Subject: Roller bearing for forklift gearboxes

Hello,

We sell spare parts to forklift workshops and need a single-row cylindrical roller bearing for a gearbox shaft. We expect to take 200,000 a year, and we aim to pay no more than 4 euros each, ex works.

The gearbox is already in the field, so the seats are fixed: a 30 mm shaft to k5, a 62 mm housing bore to H7, and a width of 16 mm. The shoulders on shaft and housing have fillets of up to R1. Internal clearance should be the normal class of ISO 5753.

The steady radial load is 6 kN at 1,000 r/min, and we want a rated life (ISO 281) of 7,500 hours. Top speed is 4,000 r/min. When a loaded truck drops off a kerb, the nearly standing bearing sees up to 30 kN, which its ISO 76 static rating must cover. The gears also push the shaft into the housing with up to 500 N, and the bearing has to take that. The other way it must let the shaft move 0.8 mm under load, because another bearing locates it.

Workshops fit the bearing in two halves. One is warmed on an induction heater and shrunk onto the shaft; the other goes into the housing. The two meet when the gearbox is closed, with the shaft level and nobody able to see inside. This must work by hand, and nothing may drop out of either half while it is handled. The halves must also come apart again for repair.

The gearbox has its own seals and splashes the bearing with gear oil, from -20 to 100 °C. Spares may lie boxed on a shelf for a year without rusting.

Regards,
Purchasing, spare parts

**Design reasoning**

## What the gearbox asks of a 16 mm ring of space

The seats leave 16 mm of radial height between shaft and housing, and 16 mm of width. Into that go two rings, the rollers and whatever holds them.

Three load cases matter. The steady 6 kN sets the fatigue life. The 30 kN shock sets the static rating; with 13 rollers the lowest one carries about 5 × 30 / 13 = 11.5 kN. The 500 N thrust needs a path from the shaft to the housing shoulder, in one direction only.

The fitting is as demanding as the loads. The halves meet blind with the shaft level, so the upper rollers hang down into the path of the incoming ring.

## Thirteen rollers of 9 × 10 mm

The rollers run on a 46.5 mm pitch circle, midway between bore and outside to within 0.5 mm. Ribs about 3 mm thick at each side leave 10 mm for their length. With 0.5 mm corners, 9 mm of that carries load.

I compare three diameters, each with about 2 mm left between neighbours for a separating bar:

- 8 mm: 14 rollers fit. The dynamic rating is about 36.4 kN and the life about 6,800 hours, which is too short.
- 10 mm: 12 rollers fit. The dynamic rating rises to about 41 kN, which the life does not need. The static rating is 37.3 kN, no better than with 9 mm, and each ring loses 0.5 mm of wall.
- 9 mm: 13 rollers fit. The static rating is 44 × (1 − 9/46.5) × 13 × 9 × 9 = 37.4 kN. The dynamic rating is 1.1 × 88.8 × 9^(7/9) × 13^(3/4) × 9^(29/27) = 39.1 kN.

The 9 mm roller wins. Its life is (39.1/6)^(10/3) = 517 million turns, or 8,600 hours at 1,000 r/min.

A plain cylinder would press hardest at the ends of its track. The rollers therefore have a logarithmic crown that falls 0.020 mm at the track's ends and only about 0.0015 mm halfway there.

## Which half keeps the rollers

The rollers can stay with either ring. If they stay on the shaft half, the induction heater also warms them and whatever separates them, and drives off their oil. So they stay in the outer ring, between two integral ribs, and the inner ring is a bare piece of steel that can be heated alone.

The inner ring has one flange. Thrust into the housing goes from the flange through the rollers' ends to the far rib, and on to the housing shoulder. A second flange would stop the shaft both ways and prevent the halves from separating.

The flange is 41.2 mm across and 3 mm thick. Its root section is 2π × 18.6 × 3 = 350 mm², so 500 N shears it at an average of 1.4 MPa. Even if one roller passed it all, over the 5 mm where it meets the flange, the root would bend at about 6 × 500 × 2 / (5 × 3²) = 130 MPa; hardened 100Cr6 yields above 1,500 MPa. The ribs have a 52.5 mm bore and overlap the rollers by 1.5 mm.

## Letting hanging rollers back up

With the inner ring out, the cage sags on the lower rollers and the upper ones hang in its lips. Each of these movements is about 0.28 mm at mid-length, so a top roller hangs about 0.55 mm low, and up to 0.8 mm at its looser end.

The inner ring's free end has a 20° bevel, 2.5 mm long. It is 2.5 × tan 20° = 0.91 mm deep, so it starts below the rollers and lifts them. A longer bevel would lift more but would shorten the raceway. As it stands, the raceway runs 1.0 mm past the rollers' track, and that is the float.

## A cage, and why it is in two pieces

Without a cage, 16 rollers would fit and the static rating would rise. But neighbouring rollers would rub with opposed surfaces. At 4,000 r/min each spins at about 9,950 r/min relative to the cage, or 4.7 m/s at its surface, so two would slide on each other at 9.4 m/s. Nothing would hold the upper rollers with the inner ring out, either. So there is a cage.

A machined brass cage would stand more heat, but cutting 13 pockets in each of 200,000 cages does not suit a 4 euro bearing. The cage is moulded in PA6-GF30.

A one-piece moulded cage needs 13 radial slides in its mould, and each roller must then be snapped past lips of stiff, glass-filled plastic. I split it into a comb, which is a side ring with 13 bars, and a cover. Both draw along the axis, and the comb slides in between rollers that are already in place. The price is a welding step.

The pockets are 9.15 mm across at the floor and 10.15 mm long, with 0.5° of draft. The lips leave a mouth of 8.15 mm at the floor and 8.33 mm at the cover. That is tighter than a snap-in cage could use, and it limits how far the rollers hang. The cage clears the ribs by 0.45 mm and the flange by 0.7 mm a side when centred, which also lets the oil in.

Each bar ends in a 2.8 × 1.6 mm tenon with a smaller stud on it. The tenon fits its socket in the cover and takes the rollers' sideways push. The stud is 0.3 mm larger than its hole and melts in by ultrasonic welding. A closed space above the tenon catches the melt, so that none reaches the rollers.

## Making the steel pieces

Rings and rollers are 100Cr6, hardened to about 61 HRC. The rings are forged, turned from both sides, hardened in oil, ground, superfinished on the raceways to Ra 0.1 µm, and oiled. Hardening distorts a ring, so every face that fits or runs is ground afterwards.

The wheel needs room at the foot of a rib. Neither wheel nor lathe tool reaches behind a rib, so each undercut lies in the raceway: 0.5 mm wide, about 0.15 mm deep, running in at 45°. It takes only the strip that the rollers' corners leave unused.

The seat edges next to the shoulders are drawn at R1.5, so that at least 1.1 mm is left after grinding and clears an R1 fillet.

At 2.6 million a year, rollers are cropped from wire and cold-headed, then tumbled, hardened, ground, superfinished and sorted. Sorting to 0.002 mm within a bearing also sets the clearance: 55.52 − 37.48 − 2 × 9 = 0.040 mm. Nothing is bought in as a finished part.

## Closing the bearing

1. Wash the steel pieces, gauge both raceways and pick the rollers' size group.
2. Put the 13 rollers through the outer ring's bore and outward into the channel, spaced round a plug.
3. Slide the comb in from one side and the cover from the other, and weld.
4. Check that each roller turns.
5. Oil the inner ring and slide it in, bevel first, until its flange meets the rollers. Test, oil and pack.

## Check against the brief

- **Seats 30, 62 and 16 mm, fillets R1:** sizes met as drawn. The rings' tolerances aren't in the model yet; ISO 492's normal class would give 0.002 to 0.021 mm of interference on k5 and 0 to 0.043 mm of play in H7.
- **Clearance, normal class:** met, 0.040 mm before fitting, within 0.020 to 0.045.
- **Life 7,500 h at 6 kN:** met by calculation, 8,600 h.
- **Shock 30 kN:** met, static rating 37.4 kN, stated as 37 kN.
- **Thrust 500 N:** strength met; heating and wear of the sliding roller ends to be tested.
- **Top speed 4,000 r/min:** to be tested.
- **Float 0.8 mm:** met, 1.0 mm before the bevel reaches the rollers' track.
- **Nothing drops out:** not yet shown. The cage ties the upper rollers to the lower ones, which rest on the raceway. But a roller hanging 0.8 mm low overlaps the rib by 0.7 mm, of which its 0.5 mm corner and the rib's 0.15 mm edge break leave 0.05 mm flat. The moulding tolerances must be added to the hang, and the pockets tightened if they use that up.
- **Closing and separating by hand:** to be tested. The bevel is 0.1 mm deeper than the lowest roller end hangs. Cage tolerances and a shaft held high both eat into this, and must be worked out before release. The ring must be oiled: dry, it may wedge on half-supported rollers, above all when drawn out.
- **-20 to 100 °C in gear oil:** to be tested. The cage sets the limit, and its 13 small welds need ageing tests.
- **A year on the shelf:** to be tested; an oil film is the only protection.
- **4 euros:** not costed. The moulded cage, the simple moulds and the headed rollers serve it.

design.py (build123d, millimetres) builds the pieces and their assembly, and ends with product, the parts list, where each made piece names the folder of its shop programs. Its other words: bodies: what moves as one, the first standing still; joins: how the copies of a body hold; joints: a tree, each at 0 in the pose drawn; after: joints that move first; loose: taken away before the rest moves; stops: copies that meet at the end of a range; couples: gears, screws, belts and cables; order: each copy with the way it comes from, and how far; show: about six seconds of the product at work; part_of: the larger machine; yearly: how many are made in a year; spec: the ratings, loads, sizes and flows of such a product; turn: leaves its place by turning.

FILE: design.py
from math import exp, isclose, log, radians, sin, tan

from build123d import *


# Standard faces, ISO 15 series 02: for a 30 k5 shaft and a 62 H7 housing
BORE = 30
OUTSIDE = 62
WIDTH = 16
STATIC_RATING = 37000  # newtons, radial, ISO 76

# Rollers
ROLLERS = 13
ROLLER_D = 9
ROLLER_L = 10
ROLLER_CORNER, CORNER_R = 0.5, 0.7  # how far a corner reaches along the side and the end, and its radius
CROWN, CROWN_RATE = 0.02, 0.0055  # drop at the track's ends and scale of its curve, for the static rating
ROLLER_GRADE = 0.002  # the most that the diameters in one bearing differ
TRACK_RA = 0.1  # microns, on the superfinished rollers and raceways
PITCH_D = 46.5
RADIAL_PLAY = 0.04  # normal class, ISO 5753, set by the choice of sorted rollers
END_PLAY = 0.03  # between the ribs

# Both rings
EDGE_BREAK, FINE_BREAK = 0.3, 0.15
SEAT_EDGE = 1.5  # 1.1 is left after grinding, which clears the R1 fillet at a shaft's or housing's shoulder, ISO 582
# An undercut at each shoulder runs in at 45 degrees from the end of the rollers' track, and its round root leaves no ledge
UNDERCUT_W = ROLLER_CORNER  # it lies in the raceway only, as neither lathe nor wheel reaches behind a rib
UNDERCUT_ROOT = 0.25

# Outer ring
OUTER_RACE_D = PITCH_D + ROLLER_D + RADIAL_PLAY / 2
CHANNEL = ROLLER_L + END_PLAY
RIB_D = 52.5

# Inner ring
INNER_RACE_D = PITCH_D - ROLLER_D - RADIAL_PLAY / 2
FLANGE_D = 41.2
FLANGE_T = (WIDTH - ROLLER_L) / 2
INNER_EDGE = 1  # on the flange's rim, and at the bore's free end, where ISO 15 asks for 0.6
LEAD_IN = 2.5  # this bevel is deeper than the rollers hang, and lifts them as the ring goes in
LEAD_ANGLE = 20
NOSE_D = INNER_RACE_D - 2 * LEAD_IN * tan(radians(LEAD_ANGLE))

CAGE_BORE = 42.6
CAGE_D = 51.6
CAGE_W = 15
CAGE_EDGE = 0.4
DRAFT = 1
POCKET_DRAFT = 0.5
POCKET_D = ROLLER_D + 0.15  # at the floor; the draft adds 0.18 at the cover
POCKET_L = ROLLER_L + 0.15  # short, so that a half-supported roller tips little
POCKET_CORNER = 0.4
MOUTH = ROLLER_D - 0.85  # between the lips, on which the top rollers hang 0.55 low
# Each bar ends in a tenon, which takes the rollers' push and plugs a deeper socket in the cover. The stud on the tenon
# is welded in beyond it, and the room that the tenon leaves in the socket shuts the melt in, away from the rollers
STUD_CIRCLE = 47.1
TENON_L, TENON_W, TENON_H = 2.8, 1.6, 0.5  # fits its socket without play
FLASH_TRAP, TRAP_CORNER = 0.5, 0.2  # this depth holds 1.3 times the melt
STUD_L, STUD_W = 2, 1.3
STUD_H, STUD_TIP, STUD_ROOT = 2.3, 0.3, 0.1
MELT = 0.3  # shear joint: the stud's hole is smaller by this much
RECESS_D, RECESS_DEPTH, RECESS_CORNER = 2.8, 0.5, 0.3  # the stud's end lies sunk in it
STUDS = PolarLocations(STUD_CIRCLE / 2, ROLLERS, start_angle=180 / ROLLERS).locations  # one on each bar

CENTRE = Vector(0, 0, OUTSIDE / 2)
BESIDE = Vector(-45.5, 10, 0)
STANDING = Pos(CENTRE) * Rot(90, 0, 0) * Rot(0, 0, 90)
SEATS = [STANDING * seat for seat in PolarLocations(PITCH_D / 2, ROLLERS)]


def corners(sketch, *points):
    """The corners of a sketch that lie at these points."""
    return [sketch.vertices().sort_by_distance((*point, 0))[0] for point in points]


def make_outer_ring():
    rib, race, half = RIB_D / 2, OUTER_RACE_D / 2, CHANNEL / 2
    front, back = (race + UNDERCUT_W, half), (race + UNDERCUT_W, -half)  # the undercuts' roots
    with BuildPart() as ring:
        with BuildSketch(Plane.XZ) as section:
            with Locations((rib, 0)):
                Rectangle((OUTSIDE - RIB_D) / 2, WIDTH, align=(Align.MIN, Align.CENTER))
            fillet(section.vertices().group_by(Axis.X)[-1], SEAT_EDGE)
            chamfer(section.vertices().group_by(Axis.X)[0], EDGE_BREAK)
            # Raceway between the two ribs
            Polygon((0, -half), back, (race, UNDERCUT_W - half), (race, half - UNDERCUT_W), front, (0, half),
                    align=None, mode=Mode.SUBTRACT)
            fillet(corners(section, front, back), UNDERCUT_ROOT)
            chamfer(corners(section, (rib, -half), (rib, half)), FINE_BREAK)
        revolve(axis=Axis.Z)
    return ring.part


def make_inner_ring():
    bore, race, flange = BORE / 2, INNER_RACE_D / 2, FLANGE_D / 2
    root = (race - UNDERCUT_W, FLANGE_T)
    with BuildPart() as ring:
        with BuildSketch(Plane.XZ) as section:
            Polygon((bore, 0), (flange, 0), (flange, FLANGE_T), root, (race, FLANGE_T + UNDERCUT_W),
                    (race, WIDTH - LEAD_IN), (NOSE_D / 2, WIDTH), (bore, WIDTH), align=None)
            fillet(corners(section, (bore, 0)), SEAT_EDGE)
            fillet(corners(section, (bore, WIDTH), (flange, 0)), INNER_EDGE)
            fillet(corners(section, root), UNDERCUT_ROOT)
            chamfer(corners(section, (flange, FLANGE_T)), EDGE_BREAK)
            chamfer(corners(section, (NOSE_D / 2, WIDTH)), FINE_BREAK)
        revolve(axis=Axis.Z)
    return ring.part


def roller_track():
    """Points (r, z) of the logarithmic crown, from one corner to the other; they lie closer toward the ends."""
    places = [sin(radians(angle)) for angle in range(-90, 91, 5)]
    return [(ROLLER_D / 2 + CROWN_RATE * log(1 - (1 - exp(-CROWN / CROWN_RATE)) * place ** 2),
             place * (ROLLER_L / 2 - ROLLER_CORNER)) for place in places]


def make_roller():
    flat, end = ROLLER_D / 2 - ROLLER_CORNER, ROLLER_L / 2
    with BuildPart() as roller:
        with BuildSketch(Plane.XZ):
            with BuildLine():
                track = Spline(roller_track())
                RadiusArc((flat, end), track @ 1, CORNER_R)
                RadiusArc(track @ 0, (flat, -end), CORNER_R)
                Polyline((flat, -end), (0, -end), (0, end), (flat, end))
            make_face()
        revolve(axis=Axis.Z)
    return roller.part


def cage_section(face, end):
    """Half section of the cage, from a side face with round edges to the level end, toward which it is drafted."""
    inside, outside = CAGE_BORE / 2, CAGE_D / 2
    lean = abs(end - face) * tan(radians(DRAFT))
    with BuildSketch() as section:
        Polygon((inside, face), (outside, face), (outside - lean, end), (inside + lean, end), align=None)
        fillet(corners(section, (inside, face), (outside, face)), CAGE_EDGE)
    return section.sketch


def make_cage_comb():
    """The back side ring, with its bars and their tenons and studs."""
    # A pocket follows its roller, and the mouth blunts the inner lips
    flare = POCKET_L * tan(radians(POCKET_DRAFT))
    with BuildPart() as seat:
        Cone(POCKET_D / 2, POCKET_D / 2 + flare, POCKET_L)
        fillet(seat.edges().sort_by(Axis.Z)[0], POCKET_CORNER)
    with BuildPart() as mouth:
        with BuildSketch(Plane.YZ) as gap:
            Trapezoid(MOUTH + 2 * flare, POCKET_L, 90 - POCKET_DRAFT, rotation=180)
            fillet(gap.vertices().group_by(Axis.Y)[0], POCKET_CORNER)
        extrude(amount=ROLLER_D / 2, both=True)
    with BuildPart() as comb:
        with BuildSketch(Plane.XZ):
            add(cage_section(-CAGE_W / 2, POCKET_L / 2))
        revolve(axis=Axis.Z)
        with PolarLocations(PITCH_D / 2, ROLLERS):
            add(seat.part + mouth.part, mode=Mode.SUBTRACT)
        for length, width, start, end in (TENON_L, TENON_W, 0, TENON_H), (STUD_L, STUD_W, TENON_H, STUD_H):
            with BuildSketch(Plane.XY.offset(POCKET_L / 2 + start)), Locations(STUDS):
                SlotOverall(length, width)
            extrude(amount=end - start, taper=DRAFT)
            shoulders = comb.faces().filter_by(Plane.XY).group_by(Axis.Z)[-2]
            fillet([edge for face in shoulders for edge in face.inner_wires().edges()], STUD_ROOT)
        chamfer(comb.edges().group_by(Axis.Z)[-1], STUD_TIP)
    return comb.part


def make_cage_cover():
    with BuildPart() as cover:
        with BuildSketch(Plane.XZ):
            add(cage_section(CAGE_W / 2, POCKET_L / 2))
        revolve(axis=Axis.Z)
        with Locations([Pos(Z=CAGE_W / 2) * place for place in STUDS]):
            Hole(RECESS_D / 2, RECESS_DEPTH)
        recesses = cover.edges().filter_by(GeomType.CIRCLE).filter_by(lambda edge: isclose(edge.radius, RECESS_D / 2))
        fillet(recesses.group_by(Axis.Z)[0], RECESS_CORNER)
        underside = Plane.XY.offset(POCKET_L / 2)
        with BuildSketch(underside), Locations(STUDS):
            SlotOverall(TENON_L, TENON_W)
        extrude(amount=TENON_H + FLASH_TRAP, mode=Mode.SUBTRACT)
        fillet(cover.edges(Select.LAST).group_by(Axis.Z)[-1], TRAP_CORNER)
        with BuildSketch(underside), Locations(STUDS):
            SlotOverall(STUD_L - MELT, STUD_W - MELT)
        extrude(amount=STUD_H, mode=Mode.SUBTRACT)
        sockets = cover.faces().sort_by(Axis.Z)[0].inner_wires().sort_by(SortBy.LENGTH)[:ROLLERS]
        chamfer(sockets.edges(), STUD_ROOT)
    return cover.part


if __name__ == "__main__":
    roller = make_roller()
    assembly = Compound(children=[
        STANDING * make_outer_ring(),  # Outer ring-1
        STANDING * make_cage_comb(),  # Cage comb-1
        STANDING * make_cage_cover(),  # Cage cover-1
        *[seat * roller for seat in SEATS],  # Roller
        Pos(BESIDE) * make_inner_ring(),  # Inner ring-1
    ])

AXIS = [0, 1, 0]
NUMBERS = range(1, ROLLERS + 1)
STEEL = {"material": "bearing steel 100Cr6", "finish": "steel"}
NYLON = {"material": "PA6-GF30", "finish": "black plastic"}
OFFERED = CENTRE + (0, BESIDE.Y + CENTRE.Z, 0)
PUSH = OFFERED.Y - WIDTH / 2

product = {
    "name": "Cylindrical roller bearing NJ 206 E",
    "yearly": 200000,
    "part_of": "forklift truck",
    "pieces": {
        "Outer ring": {"folder": "outer_ring", **STEEL},
        "Inner ring": {"folder": "inner_ring", **STEEL},
        "Roller": {"folder": "roller", **STEEL},
        "Cage comb": {"folder": "cage_comb", **NYLON},
        "Cage cover": {"folder": "cage_cover", **NYLON},
    },
    "bodies": {
        "outer": ["Outer ring-1"],
        "inner": ["Inner ring-1"],
        "cage": ["Cage comb-1", "Cage cover-1"],
        **{f"roller {n}": [f"Roller-{n}"] for n in NUMBERS},
    },
    "joins": [["Cage comb-1", "Cage cover-1", "weld"]],  # ultrasonic, at each stud; both are drawn as moulded
    "joints": [
        {"name": "fit", "type": "turn-slide", "on": "outer", "moves": "inner", "at": (BESIDE + OFFERED) / 2,
         "axis": [0, -1, 0], "about": [0, 1, -1], "range": {"slide": [0, PUSH], "turn": [0, 180]}, "loose": True,
         "after": {"fit.turn": 180}},
        {"name": "run", "type": "hinge", "on": "outer", "moves": "cage", "at": CENTRE, "axis": AXIS},
        *[{"name": f"roller {n}", "type": "hinge", "on": "cage", "moves": f"roller {n}", "at": seat.position, "axis": AXIS}
          for n, seat in zip(NUMBERS, SEATS)],
    ],
    # The flange meets the ends of all the rollers, which pass the thrust to the far rib
    "stops": [{"joint": "fit.slide", "at": PUSH, "between": ["Inner ring-1", "Roller-1"]}],
    # The shaft's load presses only the five or so loaded rollers onto the raceways; the cage carries the rest
    "couples": [{"follows": f"roller {n}", "drive": "run", "between": [f"Roller-{n}", "Outer ring-1"], "friction": True}
                for n in NUMBERS],
    "order": [
        {"put": ["Outer ring-1"]},
        # Each roller goes in through the bore and outward, where a plug holds it until the comb is in
        *[{"put": [f"Roller-{n}"], "path": [(CENTRE - seat.position) / 10, [0, -WIDTH, 0]]} for n, seat in zip(NUMBERS, SEATS)],
        {"put": ["Cage comb-1"], "from": [0, 1, 0], "travel": 2 * WIDTH},
        {"put": ["Cage cover-1"], "from": [0, -1, 0], "travel": WIDTH},
        # The inner ring is slid in for testing and packing, and taken out again to be fitted
        {"put": ["Inner ring-1"], "from": [-1, 0, 0], "travel": WIDTH},
    ],
    # The rating comes in through the inner ring and out into the housing; this is the lowest roller's share
    "spec": {"grams": 210, "loads": [{"on": "Roller-7", "newtons": 5 * STATIC_RATING / ROLLERS, "way": [0, 0, -1]}]},
    "show": [
        {"move": {"fit.turn": 180}, "seconds": 1.2},
        {"move": {"fit.slide": PUSH}, "seconds": 1},
        {"move": {"run": 360}, "seconds": 4, "steady": True},
    ],
}
